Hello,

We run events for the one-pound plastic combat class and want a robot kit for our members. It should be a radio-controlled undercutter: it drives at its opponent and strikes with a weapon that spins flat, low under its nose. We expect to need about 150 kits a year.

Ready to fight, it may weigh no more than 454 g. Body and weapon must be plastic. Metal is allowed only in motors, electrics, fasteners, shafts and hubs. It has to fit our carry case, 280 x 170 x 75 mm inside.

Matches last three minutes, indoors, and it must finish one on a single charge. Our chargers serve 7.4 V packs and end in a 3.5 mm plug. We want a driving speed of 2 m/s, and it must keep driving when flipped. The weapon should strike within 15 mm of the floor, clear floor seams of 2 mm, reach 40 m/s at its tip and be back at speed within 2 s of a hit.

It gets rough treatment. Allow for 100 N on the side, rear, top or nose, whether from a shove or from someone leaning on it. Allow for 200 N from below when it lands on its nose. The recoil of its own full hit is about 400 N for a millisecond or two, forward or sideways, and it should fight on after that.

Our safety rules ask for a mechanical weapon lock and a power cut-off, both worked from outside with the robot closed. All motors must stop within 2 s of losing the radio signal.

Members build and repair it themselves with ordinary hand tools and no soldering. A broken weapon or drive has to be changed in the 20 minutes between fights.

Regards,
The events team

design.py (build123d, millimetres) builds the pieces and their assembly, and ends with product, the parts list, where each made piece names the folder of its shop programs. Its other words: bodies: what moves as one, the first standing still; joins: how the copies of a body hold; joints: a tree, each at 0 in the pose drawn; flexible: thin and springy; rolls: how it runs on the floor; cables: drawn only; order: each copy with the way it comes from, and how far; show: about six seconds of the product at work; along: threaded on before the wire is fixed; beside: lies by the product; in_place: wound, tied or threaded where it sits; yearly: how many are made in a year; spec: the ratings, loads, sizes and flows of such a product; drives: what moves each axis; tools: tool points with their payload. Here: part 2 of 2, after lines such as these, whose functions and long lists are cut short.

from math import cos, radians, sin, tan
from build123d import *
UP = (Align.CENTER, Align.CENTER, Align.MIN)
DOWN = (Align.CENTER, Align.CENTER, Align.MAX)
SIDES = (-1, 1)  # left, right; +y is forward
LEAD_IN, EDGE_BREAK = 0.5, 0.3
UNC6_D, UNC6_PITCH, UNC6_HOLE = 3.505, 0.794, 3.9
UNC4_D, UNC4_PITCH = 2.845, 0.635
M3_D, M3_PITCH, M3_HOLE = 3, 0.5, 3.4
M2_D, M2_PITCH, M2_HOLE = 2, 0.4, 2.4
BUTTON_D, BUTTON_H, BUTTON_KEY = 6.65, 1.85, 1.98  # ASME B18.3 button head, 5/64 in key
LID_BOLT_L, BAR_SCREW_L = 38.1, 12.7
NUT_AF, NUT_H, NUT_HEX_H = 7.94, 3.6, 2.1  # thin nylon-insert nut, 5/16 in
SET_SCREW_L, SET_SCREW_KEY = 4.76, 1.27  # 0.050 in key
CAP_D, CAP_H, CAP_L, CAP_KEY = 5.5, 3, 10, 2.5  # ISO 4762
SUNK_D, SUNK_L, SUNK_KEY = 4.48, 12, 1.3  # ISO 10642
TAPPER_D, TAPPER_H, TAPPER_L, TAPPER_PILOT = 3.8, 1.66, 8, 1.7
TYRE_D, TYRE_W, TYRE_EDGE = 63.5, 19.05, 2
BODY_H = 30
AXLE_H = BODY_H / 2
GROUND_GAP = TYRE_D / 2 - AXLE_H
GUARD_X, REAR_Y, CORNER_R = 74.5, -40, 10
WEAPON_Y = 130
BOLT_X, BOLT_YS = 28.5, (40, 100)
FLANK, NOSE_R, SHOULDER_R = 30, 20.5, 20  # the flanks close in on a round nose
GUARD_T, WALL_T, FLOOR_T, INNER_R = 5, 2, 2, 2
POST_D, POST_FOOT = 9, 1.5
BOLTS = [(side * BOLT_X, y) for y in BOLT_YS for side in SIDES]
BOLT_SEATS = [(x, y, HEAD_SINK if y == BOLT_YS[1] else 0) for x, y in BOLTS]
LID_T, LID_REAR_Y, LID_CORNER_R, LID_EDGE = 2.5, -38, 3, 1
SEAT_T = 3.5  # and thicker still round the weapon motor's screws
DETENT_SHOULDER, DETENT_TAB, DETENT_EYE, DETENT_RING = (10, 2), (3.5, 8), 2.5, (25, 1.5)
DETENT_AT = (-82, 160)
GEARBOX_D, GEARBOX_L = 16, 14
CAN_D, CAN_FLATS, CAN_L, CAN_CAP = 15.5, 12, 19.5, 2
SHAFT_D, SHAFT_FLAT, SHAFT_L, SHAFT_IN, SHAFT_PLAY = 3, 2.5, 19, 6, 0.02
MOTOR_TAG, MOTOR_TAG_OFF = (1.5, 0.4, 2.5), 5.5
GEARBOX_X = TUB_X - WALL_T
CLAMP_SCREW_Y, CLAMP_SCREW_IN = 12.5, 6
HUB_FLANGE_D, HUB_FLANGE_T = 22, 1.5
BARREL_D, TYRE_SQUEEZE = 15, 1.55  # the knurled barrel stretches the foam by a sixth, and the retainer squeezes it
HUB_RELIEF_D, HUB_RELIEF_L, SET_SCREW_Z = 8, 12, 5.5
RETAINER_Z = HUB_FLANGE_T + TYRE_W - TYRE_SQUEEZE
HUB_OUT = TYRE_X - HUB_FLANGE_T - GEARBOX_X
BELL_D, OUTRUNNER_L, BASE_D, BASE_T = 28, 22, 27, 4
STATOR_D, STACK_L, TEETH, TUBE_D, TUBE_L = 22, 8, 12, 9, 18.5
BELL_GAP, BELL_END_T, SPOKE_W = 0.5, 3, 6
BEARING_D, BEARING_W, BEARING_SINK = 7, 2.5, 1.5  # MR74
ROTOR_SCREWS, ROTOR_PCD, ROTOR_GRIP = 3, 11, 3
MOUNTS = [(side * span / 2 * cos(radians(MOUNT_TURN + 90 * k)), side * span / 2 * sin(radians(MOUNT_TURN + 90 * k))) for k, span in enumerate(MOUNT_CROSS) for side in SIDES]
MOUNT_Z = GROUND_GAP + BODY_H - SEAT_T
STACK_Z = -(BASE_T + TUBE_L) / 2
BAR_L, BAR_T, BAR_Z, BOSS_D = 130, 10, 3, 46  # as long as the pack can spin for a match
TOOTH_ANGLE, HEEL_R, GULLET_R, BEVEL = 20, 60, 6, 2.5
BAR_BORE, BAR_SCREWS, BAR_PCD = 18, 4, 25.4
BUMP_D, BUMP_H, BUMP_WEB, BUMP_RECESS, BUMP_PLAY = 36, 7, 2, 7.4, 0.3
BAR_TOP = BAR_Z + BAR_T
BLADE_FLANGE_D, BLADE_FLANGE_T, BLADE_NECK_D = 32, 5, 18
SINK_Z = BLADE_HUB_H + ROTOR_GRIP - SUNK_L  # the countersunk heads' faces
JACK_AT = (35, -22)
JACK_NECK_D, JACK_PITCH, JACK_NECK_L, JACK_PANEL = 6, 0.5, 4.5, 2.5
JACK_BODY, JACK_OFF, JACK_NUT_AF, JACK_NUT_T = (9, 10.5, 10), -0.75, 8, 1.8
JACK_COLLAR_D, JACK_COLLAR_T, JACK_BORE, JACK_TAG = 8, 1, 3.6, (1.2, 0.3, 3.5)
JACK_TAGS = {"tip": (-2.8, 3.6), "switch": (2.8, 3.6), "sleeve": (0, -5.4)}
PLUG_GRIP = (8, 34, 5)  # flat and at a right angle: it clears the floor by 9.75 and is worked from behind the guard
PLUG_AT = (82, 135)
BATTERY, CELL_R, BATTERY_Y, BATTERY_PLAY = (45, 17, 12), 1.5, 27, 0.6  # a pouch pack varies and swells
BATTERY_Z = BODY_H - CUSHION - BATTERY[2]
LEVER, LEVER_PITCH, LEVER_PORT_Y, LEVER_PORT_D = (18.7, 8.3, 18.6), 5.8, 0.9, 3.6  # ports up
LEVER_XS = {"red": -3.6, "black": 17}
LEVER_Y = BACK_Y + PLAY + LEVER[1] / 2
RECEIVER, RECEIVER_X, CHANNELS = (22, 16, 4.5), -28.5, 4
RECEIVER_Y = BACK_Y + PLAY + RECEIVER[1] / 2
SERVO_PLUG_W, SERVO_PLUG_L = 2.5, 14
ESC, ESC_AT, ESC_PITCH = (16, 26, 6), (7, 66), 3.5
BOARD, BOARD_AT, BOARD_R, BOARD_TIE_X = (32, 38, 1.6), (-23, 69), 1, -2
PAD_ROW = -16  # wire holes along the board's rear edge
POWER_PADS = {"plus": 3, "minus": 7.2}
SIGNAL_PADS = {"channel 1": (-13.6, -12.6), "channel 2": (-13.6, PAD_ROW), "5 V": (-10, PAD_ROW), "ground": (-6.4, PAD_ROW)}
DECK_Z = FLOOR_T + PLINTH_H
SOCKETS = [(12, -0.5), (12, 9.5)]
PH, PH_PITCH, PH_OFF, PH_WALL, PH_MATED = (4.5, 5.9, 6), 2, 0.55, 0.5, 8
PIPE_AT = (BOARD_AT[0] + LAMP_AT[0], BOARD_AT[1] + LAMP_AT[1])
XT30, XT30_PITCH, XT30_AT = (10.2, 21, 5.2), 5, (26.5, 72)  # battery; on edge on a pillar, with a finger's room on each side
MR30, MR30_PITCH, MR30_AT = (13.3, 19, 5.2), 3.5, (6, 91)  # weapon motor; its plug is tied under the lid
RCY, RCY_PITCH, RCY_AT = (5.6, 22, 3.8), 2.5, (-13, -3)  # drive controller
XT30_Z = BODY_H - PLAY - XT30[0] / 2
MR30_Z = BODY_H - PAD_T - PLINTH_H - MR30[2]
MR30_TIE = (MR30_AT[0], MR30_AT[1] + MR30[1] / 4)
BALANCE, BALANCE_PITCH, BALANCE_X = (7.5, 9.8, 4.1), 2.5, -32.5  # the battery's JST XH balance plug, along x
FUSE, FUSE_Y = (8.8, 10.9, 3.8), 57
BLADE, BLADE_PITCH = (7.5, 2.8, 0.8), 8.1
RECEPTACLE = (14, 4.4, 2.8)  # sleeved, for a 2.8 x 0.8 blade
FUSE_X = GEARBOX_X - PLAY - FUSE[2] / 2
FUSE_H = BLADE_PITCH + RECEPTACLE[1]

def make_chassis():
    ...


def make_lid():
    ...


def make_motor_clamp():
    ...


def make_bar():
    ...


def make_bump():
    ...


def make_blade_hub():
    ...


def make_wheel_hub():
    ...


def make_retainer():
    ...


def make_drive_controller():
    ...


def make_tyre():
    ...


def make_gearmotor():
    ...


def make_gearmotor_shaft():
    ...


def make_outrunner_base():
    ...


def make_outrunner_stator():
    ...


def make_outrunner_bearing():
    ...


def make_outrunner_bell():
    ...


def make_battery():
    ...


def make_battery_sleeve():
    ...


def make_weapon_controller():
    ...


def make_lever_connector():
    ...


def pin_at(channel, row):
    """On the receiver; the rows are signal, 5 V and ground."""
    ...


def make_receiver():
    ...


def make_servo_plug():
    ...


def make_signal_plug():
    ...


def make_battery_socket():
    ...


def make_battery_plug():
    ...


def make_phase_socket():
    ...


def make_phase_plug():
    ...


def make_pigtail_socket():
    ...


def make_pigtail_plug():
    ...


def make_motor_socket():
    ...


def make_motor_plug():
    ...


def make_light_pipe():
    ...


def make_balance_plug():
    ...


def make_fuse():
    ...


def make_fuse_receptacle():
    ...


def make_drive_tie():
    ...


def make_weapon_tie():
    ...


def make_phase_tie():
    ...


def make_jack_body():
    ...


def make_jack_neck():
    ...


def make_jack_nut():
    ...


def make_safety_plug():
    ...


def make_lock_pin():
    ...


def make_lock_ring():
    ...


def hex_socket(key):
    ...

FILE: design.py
def button_screw(length):
    with BuildPart() as screw:
        with BuildSketch(Plane.XZ):
            with BuildLine():
                Polyline((BUTTON_D / 4, BUTTON_H), (0, BUTTON_H), (0, -length), (UNC6_D / 2 - EDGE_BREAK, -length), (UNC6_D / 2, EDGE_BREAK - length), (UNC6_D / 2, 0), (BUTTON_D / 2, 0), (BUTTON_D / 2, 0.4))
                RadiusArc((BUTTON_D / 2, 0.4), (BUTTON_D / 4, BUTTON_H), -BUTTON_D / 2)
            make_face()
        revolve(axis=Axis.Z)
        extrude(Pos(0, 0, BUTTON_H) * hex_socket(BUTTON_KEY), -1.4, mode=Mode.SUBTRACT)
    return screw.part


def make_lid_bolt():
    return button_screw(LID_BOLT_L)


def make_bar_screw():
    return button_screw(BAR_SCREW_L)


def make_locknut():
    with BuildPart() as nut:
        Cylinder(NUT_AF / 2 - 0.1, NUT_H, align=UP)
        fillet(nut.edges().group_by(Axis.Z)[-1], 0.9)  # the crown is rolled over the nylon ring
        with BuildSketch():
            RegularPolygon(NUT_AF / 2, 6, major_radius=False, rotation=30)
        extrude(amount=NUT_HEX_H)
        Cone(NUT_AF / 2 + NUT_HEX_H * 1.7, NUT_AF / 2 - (NUT_H - NUT_HEX_H) * 0.1, NUT_H, align=UP, mode=Mode.INTERSECT)
        Hole(UNC6_D / 2)
    return nut.part


def make_motor_screw():
    with BuildPart() as screw:
        Cylinder(CAP_D / 2, CAP_H, align=UP)
        Cylinder(M3_D / 2, CAP_L, align=DOWN)
        chamfer(screw.edges().group_by(Axis.Z)[0] + screw.edges().group_by(Axis.Z)[-1], EDGE_BREAK)
        extrude(Pos(0, 0, CAP_H) * hex_socket(CAP_KEY), -1.6, mode=Mode.SUBTRACT)
    return screw.part


def make_rotor_screw():
    with BuildPart() as screw:
        Cone(M2_D / 2, SUNK_D / 2, (SUNK_D - M2_D) / 2, align=DOWN)
        Cylinder(M2_D / 2, SUNK_L, align=DOWN)
        chamfer(screw.edges().group_by(Axis.Z)[0], M2_PITCH / 2)
        extrude(hex_socket(SUNK_KEY), -0.9, mode=Mode.SUBTRACT)
    return screw.part


def make_clamp_screw():
    with BuildPart() as screw:
        Cylinder(TAPPER_D / 2, TAPPER_H, align=UP)
        fillet(screw.edges().group_by(Axis.Z)[-1], 0.7)
        Cylinder(M2_D / 2, TAPPER_L, align=DOWN)
        chamfer(screw.edges().group_by(Axis.Z)[0], 0.8)
        with Locations((0, 0, TAPPER_H)), PolarLocations(0, 2, 0, 180):
            Box(2.2, 0.5, 1, align=DOWN, mode=Mode.SUBTRACT)  # cross recess
    return screw.part


def make_set_screw():
    with BuildPart() as screw:
        Cylinder(UNC4_D / 2, SET_SCREW_L, align=DOWN)
        chamfer(screw.edges().group_by(Axis.Z)[0], LEAD_IN)
        extrude(hex_socket(SET_SCREW_KEY), -1.8, mode=Mode.SUBTRACT)
    return screw.part


# Places
ON_CHASSIS = Pos(0, 0, GROUND_GAP)
ON_LID = ON_CHASSIS * Pos(0, 0, BODY_H + LID_T)
ON_WEAPON = Pos(0, WEAPON_Y, 0)
ON_MOUNT = ON_WEAPON * Pos(0, 0, MOUNT_Z)
ON_RECEIVER = ON_CHASSIS * Pos(RECEIVER_X, RECEIVER_Y, FLOOR_T)
ON_BOARD = ON_CHASSIS * Pos(*BOARD_AT, DECK_Z + BOARD[2])
ON_FUSE = ON_CHASSIS * Location(Plane((FUSE_X, FUSE_Y, FLOOR_T + FUSE_H / 2), (0, 1, 0), (1, 0, 0)))
ON_PILLAR = ON_CHASSIS * Location((XT30_AT[0] - XT30[2] / 2, XT30_AT[1], XT30_Z), (0, 90, 0))
BESIDE = Location((*DETENT_AT, DETENT_SHOULDER[0] / 2), (-90, 0, 0))
DRIVES = [Location(Plane((side * GEARBOX_X, 0, TYRE_D / 2), (0, side, 0), (side, 0, 0))) for side in SIDES]
HUBS = [drive * Pos(0, 0, HUB_OUT) for drive in DRIVES]
FROM_BELOW = Rot(180, 0, 0)

if __name__ == "__main__":
    gearmotor, shaft, clamp, clamp_screw = make_gearmotor(), make_gearmotor_shaft(), make_motor_clamp(), make_clamp_screw()
    wheel_hub, set_screw, tyre, retainer = make_wheel_hub(), make_set_screw(), make_tyre(), make_retainer()
    bearing, motor_screw, rotor_screw, bar_screw = make_outrunner_bearing(), make_motor_screw(), make_rotor_screw(), make_bar_screw()
    lever_connector, three_pole, lid_bolt, locknut = make_lever_connector(), make_servo_plug(), make_lid_bolt(), make_locknut()
    receptacle, motor_socket, motor_plug = make_fuse_receptacle(), make_motor_socket(), make_motor_plug()
    assembly = Compound(children=[
        ON_CHASSIS * make_chassis(),  # Chassis-1
        ON_CHASSIS * Pos(0, 0, BODY_H) * make_lid(),  # Lid-1
        *[ON_CHASSIS * Pos(*at) * FROM_BELOW * lid_bolt for at in BOLT_SEATS],  # Lid bolt
        *[ON_LID * Pos(*at) * locknut for at in BOLTS],  # Locknut
        *[drive * gearmotor for drive in DRIVES],  # Gearmotor
        *[drive * shaft for drive in DRIVES],  # Gearmotor shaft
        *[drive * clamp for drive in DRIVES],  # Motor clamp
        *[ON_CHASSIS * Pos(side * (GEARBOX_X - CLAMP_SCREW_IN), end * CLAMP_SCREW_Y) * FROM_BELOW * clamp_screw for side in SIDES for end in SIDES],  # Clamp screw
        *[hub * wheel_hub for hub in HUBS],  # Wheel hub
        *[hub * Location((0, SHAFT_FLAT - SHAFT_D / 2 + SET_SCREW_L, SET_SCREW_Z), (-90, 0, 0)) * set_screw for hub in HUBS],  # Set screw
        *[hub * Pos(0, 0, HUB_FLANGE_T) * tyre for hub in HUBS],  # Tyre
        *[hub * Pos(0, 0, RETAINER_Z) * retainer for hub in HUBS],  # Retainer
        ON_MOUNT * make_outrunner_base(),  # Outrunner base-1
        ON_MOUNT * Pos(0, 0, STACK_Z) * make_outrunner_stator(),  # Outrunner stator-1
        *[ON_MOUNT * Pos(0, 0, -z) * bearing for z in (BEARING_SINK + BEARING_W, TUBE_L)],  # Outrunner bearing
        ON_MOUNT * make_outrunner_bell(),  # Outrunner bell-1
        *[ON_LID * ON_WEAPON * Pos(*at) * motor_screw for at in MOUNTS],  # Motor screw
        ON_WEAPON * Pos(0, 0, BAR_TOP) * make_blade_hub(),  # Blade hub-1
        *[ON_WEAPON * at * Pos(0, 0, BAR_TOP + SINK_Z) * FROM_BELOW * rotor_screw for at in PolarLocations(ROTOR_PCD / 2, ROTOR_SCREWS)],  # Rotor screw
        ON_WEAPON * make_bar(),  # Bar-1
        ON_WEAPON * make_bump(),  # Bump-1
        *[ON_WEAPON * at * Pos(0, 0, BUMP_H - BUMP_WEB) * FROM_BELOW * bar_screw for at in PolarLocations(BAR_PCD / 2, BAR_SCREWS)],  # Bar screw
        ON_CHASSIS * Pos(*JACK_AT, JACK_PANEL) * make_jack_body(),  # Jack body-1
        ON_CHASSIS * Pos(*JACK_AT, JACK_PANEL) * make_jack_neck(),  # Jack neck-1
        ON_CHASSIS * Pos(*JACK_AT) * make_jack_nut(),  # Jack nut-1
        Pos(*PLUG_AT, PLUG_GRIP[2]) * make_safety_plug(),  # Safety plug-1
        BESIDE * make_lock_pin(),  # Lock pin-1
        BESIDE * make_lock_ring(),  # Lock ring-1
        ON_CHASSIS * Pos(0, BATTERY_Y, BATTERY_Z) * make_battery(),  # Battery-1
        ON_CHASSIS * Pos(0, BATTERY_Y, BATTERY_Z) * make_battery_sleeve(),  # Battery sleeve-1
        ON_CHASSIS * Pos(BALANCE_X, BATTERY_Y, FLOOR_T) * make_balance_plug(),  # Balance plug-1
        *[ON_CHASSIS * Pos(x, LEVER_Y, FLOOR_T) * lever_connector for x in LEVER_XS.values()],  # Lever connector
        ON_RECEIVER * make_receiver(),  # Receiver-1
        ON_RECEIVER * Pos(*pin_at(1, 0), RECEIVER[2]) * make_signal_plug(),  # Signal plug-1
        *[ON_RECEIVER * Pos(*pin_at(channel, 0), RECEIVER[2]) * three_pole for channel in (2, 3)],  # Servo plug
        ON_CHASSIS * Pos(*BOARD_AT, DECK_Z) * make_drive_controller(),  # Drive controller-1
        *[ON_BOARD * Pos(*at) * motor_socket for at in SOCKETS],  # Motor socket
        *[ON_BOARD * Pos(*at) * motor_plug for at in SOCKETS],  # Motor plug
        ON_LID * Pos(*PIPE_AT) * make_light_pipe(),  # Light pipe-1
        ON_CHASSIS * Location((BOARD_AT[0] + BOARD_TIE_X, BOARD_AT[1], DECK_Z), (0, 0, 90)) * make_drive_tie(),  # Drive tie-1
        ON_CHASSIS * Pos(*ESC_AT, DECK_Z) * make_weapon_controller(),  # Weapon controller-1
        ON_CHASSIS * Pos(*ESC_AT, DECK_Z) * make_weapon_tie(),  # Weapon tie-1
        ON_PILLAR * make_battery_socket(),  # Battery socket-1
        ON_PILLAR * make_battery_plug(),  # Battery plug-1
        ON_FUSE * make_fuse(),  # Fuse-1
        *[ON_FUSE * Pos(0, side * BLADE_PITCH / 2) * receptacle for side in SIDES],  # Fuse receptacle
        ON_CHASSIS * Pos(*MR30_AT, MR30_Z) * make_phase_socket(),  # Phase socket-1
        ON_CHASSIS * Pos(*MR30_AT, MR30_Z) * make_phase_plug(),  # Phase plug-1
        ON_CHASSIS * Pos(*MR30_TIE, MR30_Z + MR30[2]) * FROM_BELOW * make_phase_tie(),  # Phase tie-1
        ON_CHASSIS * Pos(*RCY_AT, FLOOR_T) * make_pigtail_socket(),  # Pigtail socket-1
        ON_CHASSIS * Pos(*RCY_AT, FLOOR_T) * make_pigtail_plug(),  # Pigtail plug-1
    ])

# Wiring, in the chassis's frame
AWG20, AWG22, AWG24, AWG28 = 1.8, 1.6, 1.4, 1.0  # silicone wire, outside diameters
BEND = 3.3  # bend radius, in diameters
HIGH, MIDDLE, LOW = 28.8, 26.4, 24  # levels at which wires cross behind the gearmotors
UNDER_BATTERY, OVER_BOARD = 11, 12.5  # the gearmotors' leads; wires that come down into the board's holes
SIGNAL_X, FEED_X = -21.9, 20.4  # the outermost wires on the floor
LOOP_X, LOOP_Z, LOOP_YS = -2.5, 14.5, (55, 97)  # middle run of the service loop


def lead(d, colour, *corners):
    """A wire from terminal to terminal, bent round each corner."""
    spots = [Vector(x, y, z + GROUND_GAP) for x, y, z in corners]
    ways = [(b - a).normalized() for a, b in zip(spots, spots[1:])]
    through = [(spots[0], ways[0])]
    for corner, before, after in zip(spots[1:], ways, ways[1:]):
        run = BEND * d * tan(radians(before.get_angle(after)) / 2)
        through += [(corner - before * run, before), (corner + after * run, after)]
    through.append((spots[-1], ways[-1]))
    return {"d": d, "finish": f"{colour} rubber", "through": [["frame", list(at), list(way)] for at, way in through]}


def riser(x, y, z, level):
    """From an upright terminal to a level."""
    return [(x, y, z), (x, y, level)]


def drop(d, x, y, level):
    """From a level down to the floor."""
    return [(x, y, level), (x, y, FLOOR_T + d / 2)]


def jack_tag(name, level, off=0):
    return riser(JACK_AT[0] + JACK_TAGS[name][0], JACK_AT[1] + JACK_TAGS[name][1] + off, JACK_PANEL + JACK_BODY[2] + JACK_TAG[2], level)


def lever_port(colour, port, level):
    return riser(LEVER_XS[colour] + port * LEVER_PITCH, LEVER_Y + LEVER_PORT_Y, FLOOR_T + LEVER[2] - LEVER_PORT_D, level)


def receiver_pin(channel, row, level):
    x, y = pin_at(channel, row)
    return riser(RECEIVER_X + x, RECEIVER_Y + y, FLOOR_T + RECEIVER[2] + SERVO_PLUG_L, level)


def board_pad(x, y, level, up=0):
    return riser(BOARD_AT[0] + x, BOARD_AT[1] + y, DECK_Z + BOARD[2] + up, level)


def end_of(size, at, z, end, across, run):
    """From the rear (-1) or front (1) face of a part, straight out along y."""
    x, y = at[0] + across, at[1] + end * size[1] / 2
    return [(x, y, z + size[2] / 2), (x, y + end * run, z + size[2] / 2)]


def pigtail_end(end, pole, run, level):
    face, corner = end_of(RCY, RCY_AT, FLOOR_T, end, pole * RCY_PITCH / 2, run)
    return [face, *riser(*corner, level)]


def battery_end(end, pole, run):
    """From the rear (-1) or front (1) face of the battery's plug; plus (1) is on top."""
    return end_of((0, XT30[1], 0), XT30_AT, XT30_Z + pole * XT30_PITCH / 2, end, 0, run)


def battery_lead(pole):
    """Round the outside of the post to the plug."""
    way = battery_end(-1, pole, 4)
    x, z = BOLT_X + POST_D / 2 + AWG20, way[0][2]
    return [(BATTERY[0] / 2, BATTERY_Y, z), (x, BATTERY_Y, z), (x, BOLT_YS[0] + POST_D / 2, z), *way[::-1]]


def balance_lead(k):
    """Over the end stop and down by the wall: 40 mm, enough for a balancing charger."""
    x, y, z = AWG28 - GEARBOX_X, BATTERY_Y + k * BALANCE_PITCH, FLOOR_T + BALANCE[2] / 2
    return [(-BATTERY[0] / 2, y, LOW), (x, y, LOW), (x, y, z), (BALANCE_X - BALANCE[0] / 2, y, z)]


def fuse_end(blade, y):
    """From the lower (-1) or upper (1) receptacle, straight forward."""
    z = FLOOR_T + (FUSE_H + blade * BLADE_PITCH) / 2
    return [(FUSE_X, FUSE_Y + RECEPTACLE[0], z), (FUSE_X, y, z)]


def to_controller(d, across, y, level):
    """Down at y, along the floor, and up into the weapon controller's rear."""
    face, corner = end_of(ESC, ESC_AT, DECK_Z, -1, across, 4)
    return [*drop(d, face[0], y, level), (face[0], BOLT_YS[0], FLOOR_T + d / 2), corner, face]


def service_loop(k):
    """A phase lead, 100 mm long, folds twice between the lid's beams: it is plugged in with the lid held 70 mm up."""
    start = end_of(ESC, ESC_AT, DECK_Z, 1, k * ESC_PITCH, LOOP_YS[1] - ESC_AT[1] - ESC[1] / 2)
    socket = end_of(MR30, MR30_AT, MR30_Z, -1, k * MR30_PITCH, MR30_AT[1] - MR30[1] / 2 - LOOP_YS[0])
    return [*start, *[(LOOP_X + k * MR30_PITCH, y, LOOP_Z) for y in LOOP_YS[::-1]], *socket[::-1]]


def motor_lead(side, pole, lane):
    """From the lower (-1) or upper (1) tag, between the battery's piers, to the plug; lanes count from the left."""
    tag_x, tag_z = side * (GEARBOX_X - GEARBOX_L - CAN_L - MOTOR_TAG[2] + AWG24 / 2), AXLE_H + pole * MOTOR_TAG_OFF
    x, level = -6.5 + 1.6 * lane, 20.5 + 1.6 * lane
    socket_x, socket_y = SOCKETS[side > 0]
    return [(tag_x, MOTOR_TAG[0] / 2, tag_z), (tag_x, 5, tag_z), (x, 17 + 4 * (side > 0), UNDER_BATTERY + pole), (x, 42, UNDER_BATTERY + pole), (x, 50, level),
            *board_pad(socket_x, socket_y + (lane % 2 - 0.5) * PH_PITCH, level, PH_MATED)[::-1]]


def signal_lead(channel, row, pad, lane):
    """From the receiver, down behind the left clamp, along the floor and up over the board's edge; lanes count from the left."""
    x, rear, front = SIGNAL_X + 1.1 * lane, HIGH - 1.15 * (3 - lane), OVER_BOARD + 1.15 * lane
    return [*receiver_pin(channel, row, rear), *drop(AWG28, x, -16.3, rear), *drop(AWG28, x, 47, front)[::-1], *board_pad(*SIGNAL_PADS[pad], front)[::-1]]


# Rails
#   7.4 V, 13 A peak at most: two-cell 300 mAh 45C pack (13.5 A), XT30 (15 A), fuse (10 A, which passes the half second of a spin-up), jack, lever connectors (32 A), all in 20 AWG.
#     A match at 3.7 A, with fifteen spin-ups and pushing for half the time, takes about 215 mAh.
#     A charger's plug reaches the pack by tip and sleeve; for balancing, the pack lifts out under the lid.
#   5 V, 150 mA: the drive controller's regulator, to the receiver by the plug on channel 2.
# Loads
#   Weapon motor, 2.7 A at speed: 20 A weapon controller, which limits it to 10 A after a hit or in a stall; three 22 AWG phases by the MR30 (15 A); throttle from channel 3.
#   Left gearmotor (tan, purple) and right gearmotor (blue, green), 1.5 A stalled: a JST PH plug (2 A), 24 AWG, and a bridge of 12 A MOSFETs each, with dead time at the gates and a shunt under both.
#     The drive controller is fed by the pigtail (3 A) through a resettable fuse of its own, and reads channels 1 and 2. Its firmware is left out
#   Power lamp: an LED on the drive controller, straight on the switched rail.
#   On signal loss the weapon controller brakes its motor through the windings, at half the spin-up torque. There is no other brake, and no encoder, sensor or fan.
# The harness lies on the floor, under gearmotors and battery, so that these go in after it and come out over it.
cables = [
    # battery to its plugs, XT30 through the fuse to the jack, jack to the lever connectors
    lead(AWG20, "red", *battery_lead(1)),
    lead(AWG20, "black", *battery_lead(-1)),
    *[lead(AWG28, colour, *balance_lead(k)) for k, colour in ((-1, "black"), (0, "white"), (1, "red"))],
    lead(AWG20, "red", *battery_end(1, 1, 9), *fuse_end(1, 90)[::-1]),
    lead(AWG20, "red", *jack_tag("tip", 22.2), *drop(AWG20, FEED_X, -16.6, 22.2), (FEED_X, 84, FLOOR_T + AWG20 / 2), *fuse_end(-1, 84)[::-1]),
    lead(AWG20, "black", *jack_tag("sleeve", 22.2, AWG20 / 2), *drop(AWG20, FEED_X - 2, -21, 22.2), (FEED_X - 2, 90, FLOOR_T + AWG20 / 2), *battery_end(1, -1, 7.5)[::-1]),
    lead(AWG20, "red", *jack_tag("switch", MIDDLE), *lever_port("red", 1, MIDDLE)[::-1]),
    lead(AWG20, "black", *jack_tag("sleeve", MIDDLE, -AWG20 / 2), *lever_port("black", 1, MIDDLE)[::-1]),
    # weapon controller: supply, throttle, phases
    lead(AWG20, "red", *lever_port("red", 0, MIDDLE), *to_controller(AWG20, -5, -17.5, MIDDLE)),
    lead(AWG20, "black", *lever_port("black", 0, HIGH), *to_controller(AWG20, 5, -17.5, HIGH)),
    lead(AWG28, "white", *receiver_pin(3, 0, LOW), *to_controller(AWG28, -1.6, -15, LOW)),
    lead(AWG28, "brown", *receiver_pin(3, 2, LOW), *to_controller(AWG28, -3, -11, LOW)),
    *[lead(AWG22, colour, *service_loop(k)) for k, colour in ((-1, "red"), (0, "yellow"), (1, "black"))],
    *[lead(AWG22, colour, *end_of(MR30, MR30_AT, MR30_Z, 1, k * MR30_PITCH, 6), (k * 2, WEAPON_Y - BASE_D / 2, BODY_H - SEAT_T - BASE_T / 2)) for k, colour in ((-1, "red"), (0, "yellow"), (1, "black"))],
    # drive controller: pigtail, supply, motors, receiver
    lead(AWG24, "red", *lever_port("red", -1, HIGH), *pigtail_end(-1, -1, 5, HIGH)[::-1]),
    lead(AWG24, "black", *lever_port("black", -1, HIGH), *pigtail_end(-1, 1, 5, HIGH)[::-1]),
    *[lead(AWG24, colour, *pigtail_end(1, pole, 36, OVER_BOARD + 1), *board_pad(POWER_PADS[pad], PAD_ROW, OVER_BOARD + 1)[::-1]) for pole, pad, colour in ((-1, "plus", "red"), (1, "minus", "black"))],
    *[lead(AWG24, colour, *motor_lead(side, pole, lane)) for lane, (side, pole, colour) in enumerate(((-1, -1, "purple"), (-1, 1, "tan"), (1, -1, "green"), (1, 1, "blue")))],
    *[lead(AWG28, colour, *signal_lead(channel, row, pad, lane))
      for lane, (channel, row, pad, colour) in enumerate(((2, 2, "ground", "brown"), (2, 1, "5 V", "red"), (2, 0, "channel 2", "white"), (1, 0, "channel 1", "yellow")))],
]


def thread(male, d, pitch, start, end):
    return {"male": male, "d": d, "pitch": pitch, "from": list(start), "to": list(end)}


def copies(name, *numbers):
    return [f"{name}-{n}" for n in numbers]


def drive_unit(n, side):
    """A gearmotor with its clamp and wheel, built on the bench."""
    out = [side, 0, 0]
    return {"group": f"drive {n}", "steps": [
        {"put": [f"Gearmotor-{n}", f"Gearmotor shaft-{n}"]},
        {"put": [f"Motor clamp-{n}"], "from": [-side, 0, 0], "travel": 45},
        {"put": [f"Wheel hub-{n}"], "from": out, "travel": 25},
        {"put": [f"Set screw-{n}"], "from": [0, 0, 1], "travel": 15},
        {"put": [f"Tyre-{n}"], "from": out, "travel": 30},
        # pressed into the foam as far as the groove, given a quarter turn, and let up onto the square
        {"put": [f"Retainer-{n}"], "from": out, "travel": 10, "turn": {"at": [0, 0, TYRE_D / 2], "axis": out, "angle": 90}},
    ]}


def above(*names, travel=40):
    return {"put": list(names), "from": [0, 0, 1], "travel": travel}


def below(*names, travel=30):
    return {"put": list(names), "from": [0, 0, -1], "travel": travel}


GREEN = "#28843c plastic"
GEARMOTOR = "gear motor 16 mm, 22:1, 7.4 V, 700 rpm, 1.5 A stalled, 3 mm D shaft"
OUTRUNNER = "brushless outrunner motor 2822, 1100 KV, 7.4 V, 10 A, shaft 4"
JACK = "switch and charge jack 3.5 mm for small robots, closed contact, 7.4 V"
DETENT = "detent pin 6 x 40 with ring, stainless, 17 kN double shear"
TIE = "cable tie 2.5 x 100, nylon, 80 N"

product = {
    "name": "One-pound plastic undercutter combat robot",
    "yearly": 150,
    "pieces": {
        "Chassis": {"folder": "chassis", "material": "PLA", "finish": GREEN},
        "Lid": {"folder": "lid", "material": "PLA", "finish": GREEN},
        "Motor clamp": {"folder": "motor_clamp", "material": "PLA", "finish": GREEN},
        "Bar": {"folder": "bar", "material": "PLA", "finish": GREEN},
        "Bump": {"folder": "bump", "material": "PLA", "finish": GREEN},
        "Blade hub": {"folder": "blade_hub", "material": "aluminium 6061-T6", "finish": "aluminium",
                      "threads": [thread(False, UNC6_D, UNC6_PITCH, at.position, at.position + (0, 0, BLADE_FLANGE_T)) for at in PolarLocations(BAR_PCD / 2, BAR_SCREWS)]},
        "Wheel hub": {"folder": "wheel_hub", "material": "aluminium 6061-T6", "finish": "aluminium",
                      "threads": [thread(False, UNC4_D, UNC4_PITCH, (0, BARREL_D / 2, SET_SCREW_Z), (0, -BARREL_D / 2, SET_SCREW_Z))]},
        "Retainer": {"folder": "retainer", "material": "aluminium 5052-H32", "finish": "aluminium"},
        "Drive controller": {"folder": "drive_controller", "material": "FR4", "finish": "#1d5c34 plastic"},
        # firm foam, of about 1 MPa: stretched on the barrel it holds 0.17 N m or more, where the gearmotor stalls at 0.11
        "Tyre": {"bought": "foam tyre 2.5 x 0.75 in, bore 0.5 in, firm closed-cell EVA, 55 Shore C", "material": "foam", "finish": "#1b1a1c foam", "grams": 7},
        "Gearmotor": {"bought": GEARMOTOR, "material": "steel", "finish": "zinc steel", "grams": 24},
        "Gearmotor shaft": {"bought": GEARMOTOR, "material": "steel", "finish": "steel", "grams": 1.3},
        "Outrunner base": {"bought": OUTRUNNER, "material": "aluminium", "finish": "black anodised", "grams": 6,
                           "threads": [thread(False, M3_D, M3_PITCH, (*at, 0), (*at, -BASE_T)) for at in MOUNTS]},
        "Outrunner stator": {"bought": OUTRUNNER, "material": "copper on silicon steel", "finish": "copper", "grams": 13},
        "Outrunner bearing": {"bought": OUTRUNNER, "material": "bearing steel", "finish": "steel", "grams": 0.4},
        "Outrunner bell": {"bought": OUTRUNNER, "material": "aluminium and steel", "finish": "steel", "grams": 15,
                           "threads": [thread(False, M2_D, M2_PITCH, at.position - (0, 0, OUTRUNNER_L), at.position - (0, 0, OUTRUNNER_L - BELL_END_T)) for at in PolarLocations(ROTOR_PCD / 2, ROTOR_SCREWS)]},
        "Battery": {"bought": "lithium polymer battery pack, 2 cells, 7.4 V, 300 mAh, 45C", "material": "lithium polymer", "finish": "silver plastic", "grams": 18},
        "Battery sleeve": {"bought": "soft foam tube 16 x 2, 40 long", "material": "foam", "finish": "dark grey foam", "grams": 0.5},
        "Weapon controller": {"bought": "brushless speed controller 7.4 V, 20 A, with current limit set to 10 A, brake set for signal loss, and low-voltage cut-off, sleeved", "material": "FR4", "finish": "blue plastic", "grams": 6},
        "Receiver": {"bought": "radio receiver 2.4 GHz, 4 channels, 5 V, with failsafe", "material": "FR4", "finish": "black plastic", "grams": 2.5},
        "Lever connector": {"bought": "lever connector, 3 wires, 32 A", "material": "PC", "finish": "orange plastic", "grams": 2.5},
        "Jack body": {"bought": JACK, "material": "PA6", "finish": "black plastic", "grams": 1},
        "Jack neck": {"bought": JACK, "material": "brass", "finish": "nickel", "grams": 0.6,
                      "threads": [thread(True, JACK_NECK_D, JACK_PITCH, (0, 0, 0), (0, 0, -JACK_NECK_L))]},
        "Jack nut": {"bought": "panel nut M6x0.5", "material": "brass", "finish": "nickel", "grams": 0.4,
                     "threads": [thread(False, JACK_NECK_D, JACK_PITCH, (0, 0, 0), (0, 0, -JACK_NUT_T))]},
        "Safety plug": {"bought": "blank right-angle plug 3.5 mm, for the switch jack", "material": "PA6", "finish": "red plastic", "grams": 1.5},
        "Lock pin": {"bought": DETENT, "material": "stainless steel 304", "finish": "stainless steel", "grams": 12.6},
        "Lock ring": {"bought": DETENT, "material": "stainless steel 304", "finish": "stainless steel", "grams": 1},
        "Light pipe": {"bought": "light pipe 3 x 23, countersunk head", "material": "acrylic", "finish": "clear", "grams": 0.2},
        "Motor socket": {"bought": "JST PH socket, 2 poles, upright, 2 A", "material": "PA6", "finish": "white plastic", "grams": 0.15},
        "Motor plug": {"bought": "JST PH plug, 2 poles, 2 A", "material": "PA6", "finish": "white plastic", "grams": 0.15},
        "Servo plug": {"bought": "servo plug, 3 poles, 2.54 pitch", "material": "PA6", "finish": "black plastic", "grams": 0.3},
        "Signal plug": {"bought": "servo plug, 1 pole, 2.54 pitch", "material": "PA6", "finish": "black plastic", "grams": 0.1},
        "Battery socket": {"bought": "XT30 connector pair, 15 A", "material": "PA6", "finish": "yellow plastic", "grams": 0.9},
        "Battery plug": {"bought": "XT30 connector pair, 15 A", "material": "PA6", "finish": "yellow plastic", "grams": 0.9},
        "Fuse": {"bought": "mini blade fuse 10 A, 32 V", "material": "PA6", "finish": "red plastic", "grams": 0.5},
        "Fuse receptacle": {"bought": "push-on receptacle 2.8 x 0.8, sleeved, 15 A", "material": "brass", "finish": "red plastic", "grams": 0.4},
        "Balance plug": {"bought": "JST XH plug, 3 poles", "material": "PA6", "finish": "white plastic", "grams": 0.3},
        "Phase socket": {"bought": "MR30 connector pair, 3 poles, 15 A", "material": "PA6", "finish": "yellow plastic", "grams": 1.2},
        "Phase plug": {"bought": "MR30 connector pair, 3 poles, 15 A", "material": "PA6", "finish": "yellow plastic", "grams": 1.2},
        "Pigtail socket": {"bought": "JST RCY connector pair, 3 A", "material": "PA6", "finish": "red plastic", "grams": 0.3},
        "Pigtail plug": {"bought": "JST RCY connector pair, 3 A", "material": "PA6", "finish": "red plastic", "grams": 0.3},
        "Drive tie": {"bought": "cable tie 2.5 x 160, nylon, 80 N", "material": "pa66", "finish": "natural white nylon", "grams": 0.45, "flexible": True},
        "Weapon tie": {"bought": TIE, "material": "pa66", "finish": "natural white nylon", "grams": 0.3, "flexible": True},
        "Phase tie": {"bought": TIE, "material": "pa66", "finish": "natural white nylon", "grams": 0.3, "flexible": True},
        "Lid bolt": {"bought": "button head socket screw 6-32 x 1 1/2 in", "material": "alloy steel", "finish": "blackened steel", "grams": 2.6,
                     "threads": [thread(True, UNC6_D, UNC6_PITCH, (0, 0, 0), (0, 0, -LID_BOLT_L))]},
        "Bar screw": {"bought": "button head socket screw 6-32 x 1/2 in", "material": "alloy steel", "finish": "blackened steel", "grams": 1.1,
                      "threads": [thread(True, UNC6_D, UNC6_PITCH, (0, 0, 0), (0, 0, -BAR_SCREW_L))]},
        "Locknut": {"bought": "thin nylon-insert lock nut 6-32", "material": "stainless steel", "finish": "stainless steel", "grams": 0.9,
                    "threads": [thread(False, UNC6_D, UNC6_PITCH, (0, 0, 0), (0, 0, NUT_H))]},
        "Set screw": {"bought": "socket set screw 4-40 x 3/16 in", "material": "alloy steel", "finish": "blackened steel", "grams": 0.15,
                      "threads": [thread(True, UNC4_D, UNC4_PITCH, (0, 0, 0), (0, 0, -SET_SCREW_L))]},
        "Motor screw": {"bought": "ISO4762 M3x10", "finish": "blackened steel"},
        "Rotor screw": {"bought": "ISO10642 M2x12"},
        "Clamp screw": {"bought": "TAPPING 2x8"},
    },
    "bodies": {
        "frame": ["Chassis-1"],
        "left wheel": [f"{name}-1" for name in ("Gearmotor shaft", "Wheel hub", "Set screw", "Tyre", "Retainer")],
        "right wheel": [f"{name}-2" for name in ("Gearmotor shaft", "Wheel hub", "Set screw", "Tyre", "Retainer")],
        "weapon": ["Outrunner bell-1", "Blade hub-1", "Bar-1", "Bump-1", *copies("Rotor screw", 1, 2, 3), *copies("Bar screw", 1, 2, 3, 4)],
    },
    "joins": [
        *[[half, f"Gearmotor-{n}", "clamp"] for n in (1, 2) for half in (f"Motor clamp-{n}", "Chassis-1")],
        *[[f"Tyre-{n}", f"Wheel hub-{n}", "press"] for n in (1, 2)],
        ["Battery sleeve-1", "Battery-1", "press"],
        ["Bar-1", "Blade hub-1", "press"],
        ["Light pipe-1", "Lid-1", "glue"],
        *[[f"Motor socket-{n}", "Drive controller-1", "solder"] for n in (1, 2)],
        # these are pushed on and pulled off by hand, and held by their spring contacts
        *[[plug, "Receiver-1", "press"] for plug in ("Signal plug-1", "Servo plug-1", "Servo plug-2")],
        *[[f"Fuse receptacle-{n}", "Fuse-1", "press"] for n in (1, 2)],
        *[[f"Motor plug-{n}", f"Motor socket-{n}", "press"] for n in (1, 2)],
        ["Drive tie-1", "Drive controller-1", "tie"], ["Drive tie-1", "Chassis-1", "tie"],
        ["Weapon tie-1", "Weapon controller-1", "tie"], ["Weapon tie-1", "Chassis-1", "tie"],
        ["Phase tie-1", "Phase plug-1", "tie"], ["Phase tie-1", "Lid-1", "tie"],
    ],

    "joints": [
        {"name": "left wheel", "type": "hinge", "on": "frame", "moves": "left wheel", "at": [-GEARBOX_X, 0, TYRE_D / 2], "axis": [-1, 0, 0]},
        {"name": "right wheel", "type": "hinge", "on": "frame", "moves": "right wheel", "at": [GEARBOX_X, 0, TYRE_D / 2], "axis": [-1, 0, 0]},
        {"name": "weapon", "type": "hinge", "on": "frame", "moves": "weapon", "at": [0, WEAPON_Y, MOUNT_Z + STACK_Z], "axis": [0, 0, 1]},
    ],
    "drives": [
        # 700 rpm gives 2.3 m/s; the tyres slip at about 0.05 N m
        {"joint": "left wheel", "by": ["Gearmotor-1", "Gearmotor shaft-1"], "rated": 0.03, "peak": 0.11, "speed": 4200},
        {"joint": "right wheel", "by": ["Gearmotor-2", "Gearmotor shaft-2"], "rated": 0.03, "peak": 0.11, "speed": 4200},
        # 8.7 mN m an ampere, at 5 A and 10 A; 8,140 rpm unloaded; against the air about 7,400 rpm at 2.7 A, 15 J, and 50 m/s at the teeth
        {"joint": "weapon", "by": ["Outrunner stator-1", "Outrunner bell-1"], "rated": 0.043, "peak": 0.087, "speed": 48840},
    ],
    "tools": [{"on": "Bar-1", "at": [BAR_L / 2 * cos(radians(TOOTH_ANGLE)), WEAPON_Y + BAR_L / 2 * sin(radians(TOOTH_ANGLE)), BAR_Z], "payload_kg": 0}],
    "rolls": {"along": [0, 1, 0], "wheels": [["left wheel", "Tyre-1"], ["right wheel", "Tyre-2"]]},
    "beside": ["Safety plug-1", "Lock pin-1", "Lock ring-1"],
    "cables": cables,
    # Motor, rotor, bar and set screws go in with medium threadlocker.
    # Jack, receptacles and board get their leads on the bench; nothing is soldered in the tub.
    "order": [
        {"put": ["Chassis-1"]},
        above("Jack body-1", "Jack neck-1"),
        below("Jack nut-1"),
        {"group": "fuse", "steps": [{"put": ["Fuse-1"]}, {"put": copies("Fuse receptacle", 1, 2), "from": [0, 1, 0], "travel": 12}]},
        above("@fuse"),
        {"group": "board", "steps": [{"put": ["Drive controller-1"]}, above(*copies("Motor socket", 1, 2), travel=10)]},
        above("@board"),
        above(*copies("Lever connector", 1, 2), "Receiver-1", "Weapon controller-1"),
        {"put": ["Drive tie-1", "Weapon tie-1"], "in_place": "tied"},
        above("Pigtail socket-1", "Pigtail plug-1"),
        above("Signal plug-1", "Servo plug-2"),
        above("Servo plug-1"),
        drive_unit(1, -1),
        above("@drive 1", travel=60),
        drive_unit(2, 1),
        above("@drive 2", travel=60),
        below(*copies("Clamp screw", 1, 2, 3, 4)),
        above(*copies("Motor plug", 1, 2), travel=25),
        {"group": "battery", "steps": [{"put": ["Battery-1"]}, {"put": ["Battery sleeve-1"], "from": [-1, 0, 0], "travel": 50}]},
        above("@battery", travel=20),
        above("Balance plug-1", travel=30),
        above("Battery socket-1", "Battery plug-1", travel=15),
        {"group": "lid", "steps": [
            {"put": ["Lid-1"]},
            above("Light pipe-1", travel=25),
            # the plug goes through the bulkhead's window first, and the motor follows on its leads
            {"put": ["Phase plug-1"], "path": [[0, 24, 0], [0, 0, -30]]},
            below("Outrunner base-1", "Outrunner stator-1", *copies("Outrunner bearing", 1, 2), "Outrunner bell-1"),
            above(*copies("Motor screw", 1, 2, 3, 4), travel=15),
            {"put": ["Phase tie-1"], "in_place": "tied"},
            below("Blade hub-1"),
            below(*copies("Rotor screw", 1, 2, 3)),
            below("Bar-1"),  # set on the pilot's flats by hand; its screws draw it home, so the motor's bearings take no push
            below("Bump-1"),
            below(*copies("Bar screw", 1, 2, 3, 4)),
            {"put": ["Phase socket-1"], "from": [0, -1, 0], "travel": 10},  # on its service loop, with the lid held over the tub
        ]},
        above("@lid", travel=70),
        below(*copies("Lid bolt", 1, 2, 3, 4), travel=45),
        above(*copies("Locknut", 1, 2, 3, 4), travel=15),
        above("Safety plug-1"),
        above("Lock pin-1", "Lock ring-1"),
    ],
    "show": [
        {"move": {"weapon": 720}, "seconds": 1.5},
        {"move": {"roll": 200, "weapon": 2520}, "seconds": 2, "steady": True},
        {"move": {"roll": 0, "weapon": 4320}, "seconds": 2, "steady": True},
        {"move": {"weapon": 4680}, "seconds": 1},
    ],
    "spec": {
        "grams": 437, "volts": 7.4, "run_hours": 0.05,
        # a hand's full force, or a shove of as much, on the guard's side and rear, on the lid and on the nose
        "loads": [
            {"on": "Chassis-1", "newtons": 100, "way": [-1, 0, 0], "at": [GUARD_X, 0, TYRE_D / 2]},
            {"on": "Chassis-1", "newtons": 100, "way": [0, 1, 0], "at": [0, REAR_Y, TYRE_D / 2]},
            {"on": "Lid-1", "newtons": 100, "way": [0, 0, -1], "at": [0, sum(BOLT_YS) / 2, GROUND_GAP + BODY_H + LID_T]},
            {"on": "Lid-1", "newtons": 100, "way": [0, -1, 0], "at": [0, WEAPON_Y + NOSE_R, TYRE_D / 2]},
            # the recoil of a full bite, 0.55 N s in about 1.5 ms, forward and sideways; a landing on the bump
            {"on": "Bar-1", "newtons": 400, "way": [0, 1, 0], "at": [0, WEAPON_Y, BAR_Z + BAR_T / 2]},
            {"on": "Bar-1", "newtons": 400, "way": [1, 0, 0], "at": [0, WEAPON_Y, BAR_Z + BAR_T / 2]},
            {"on": "Bump-1", "newtons": 200, "way": [0, 0, 1], "at": [0, WEAPON_Y, 0]},
        ],
    },
}
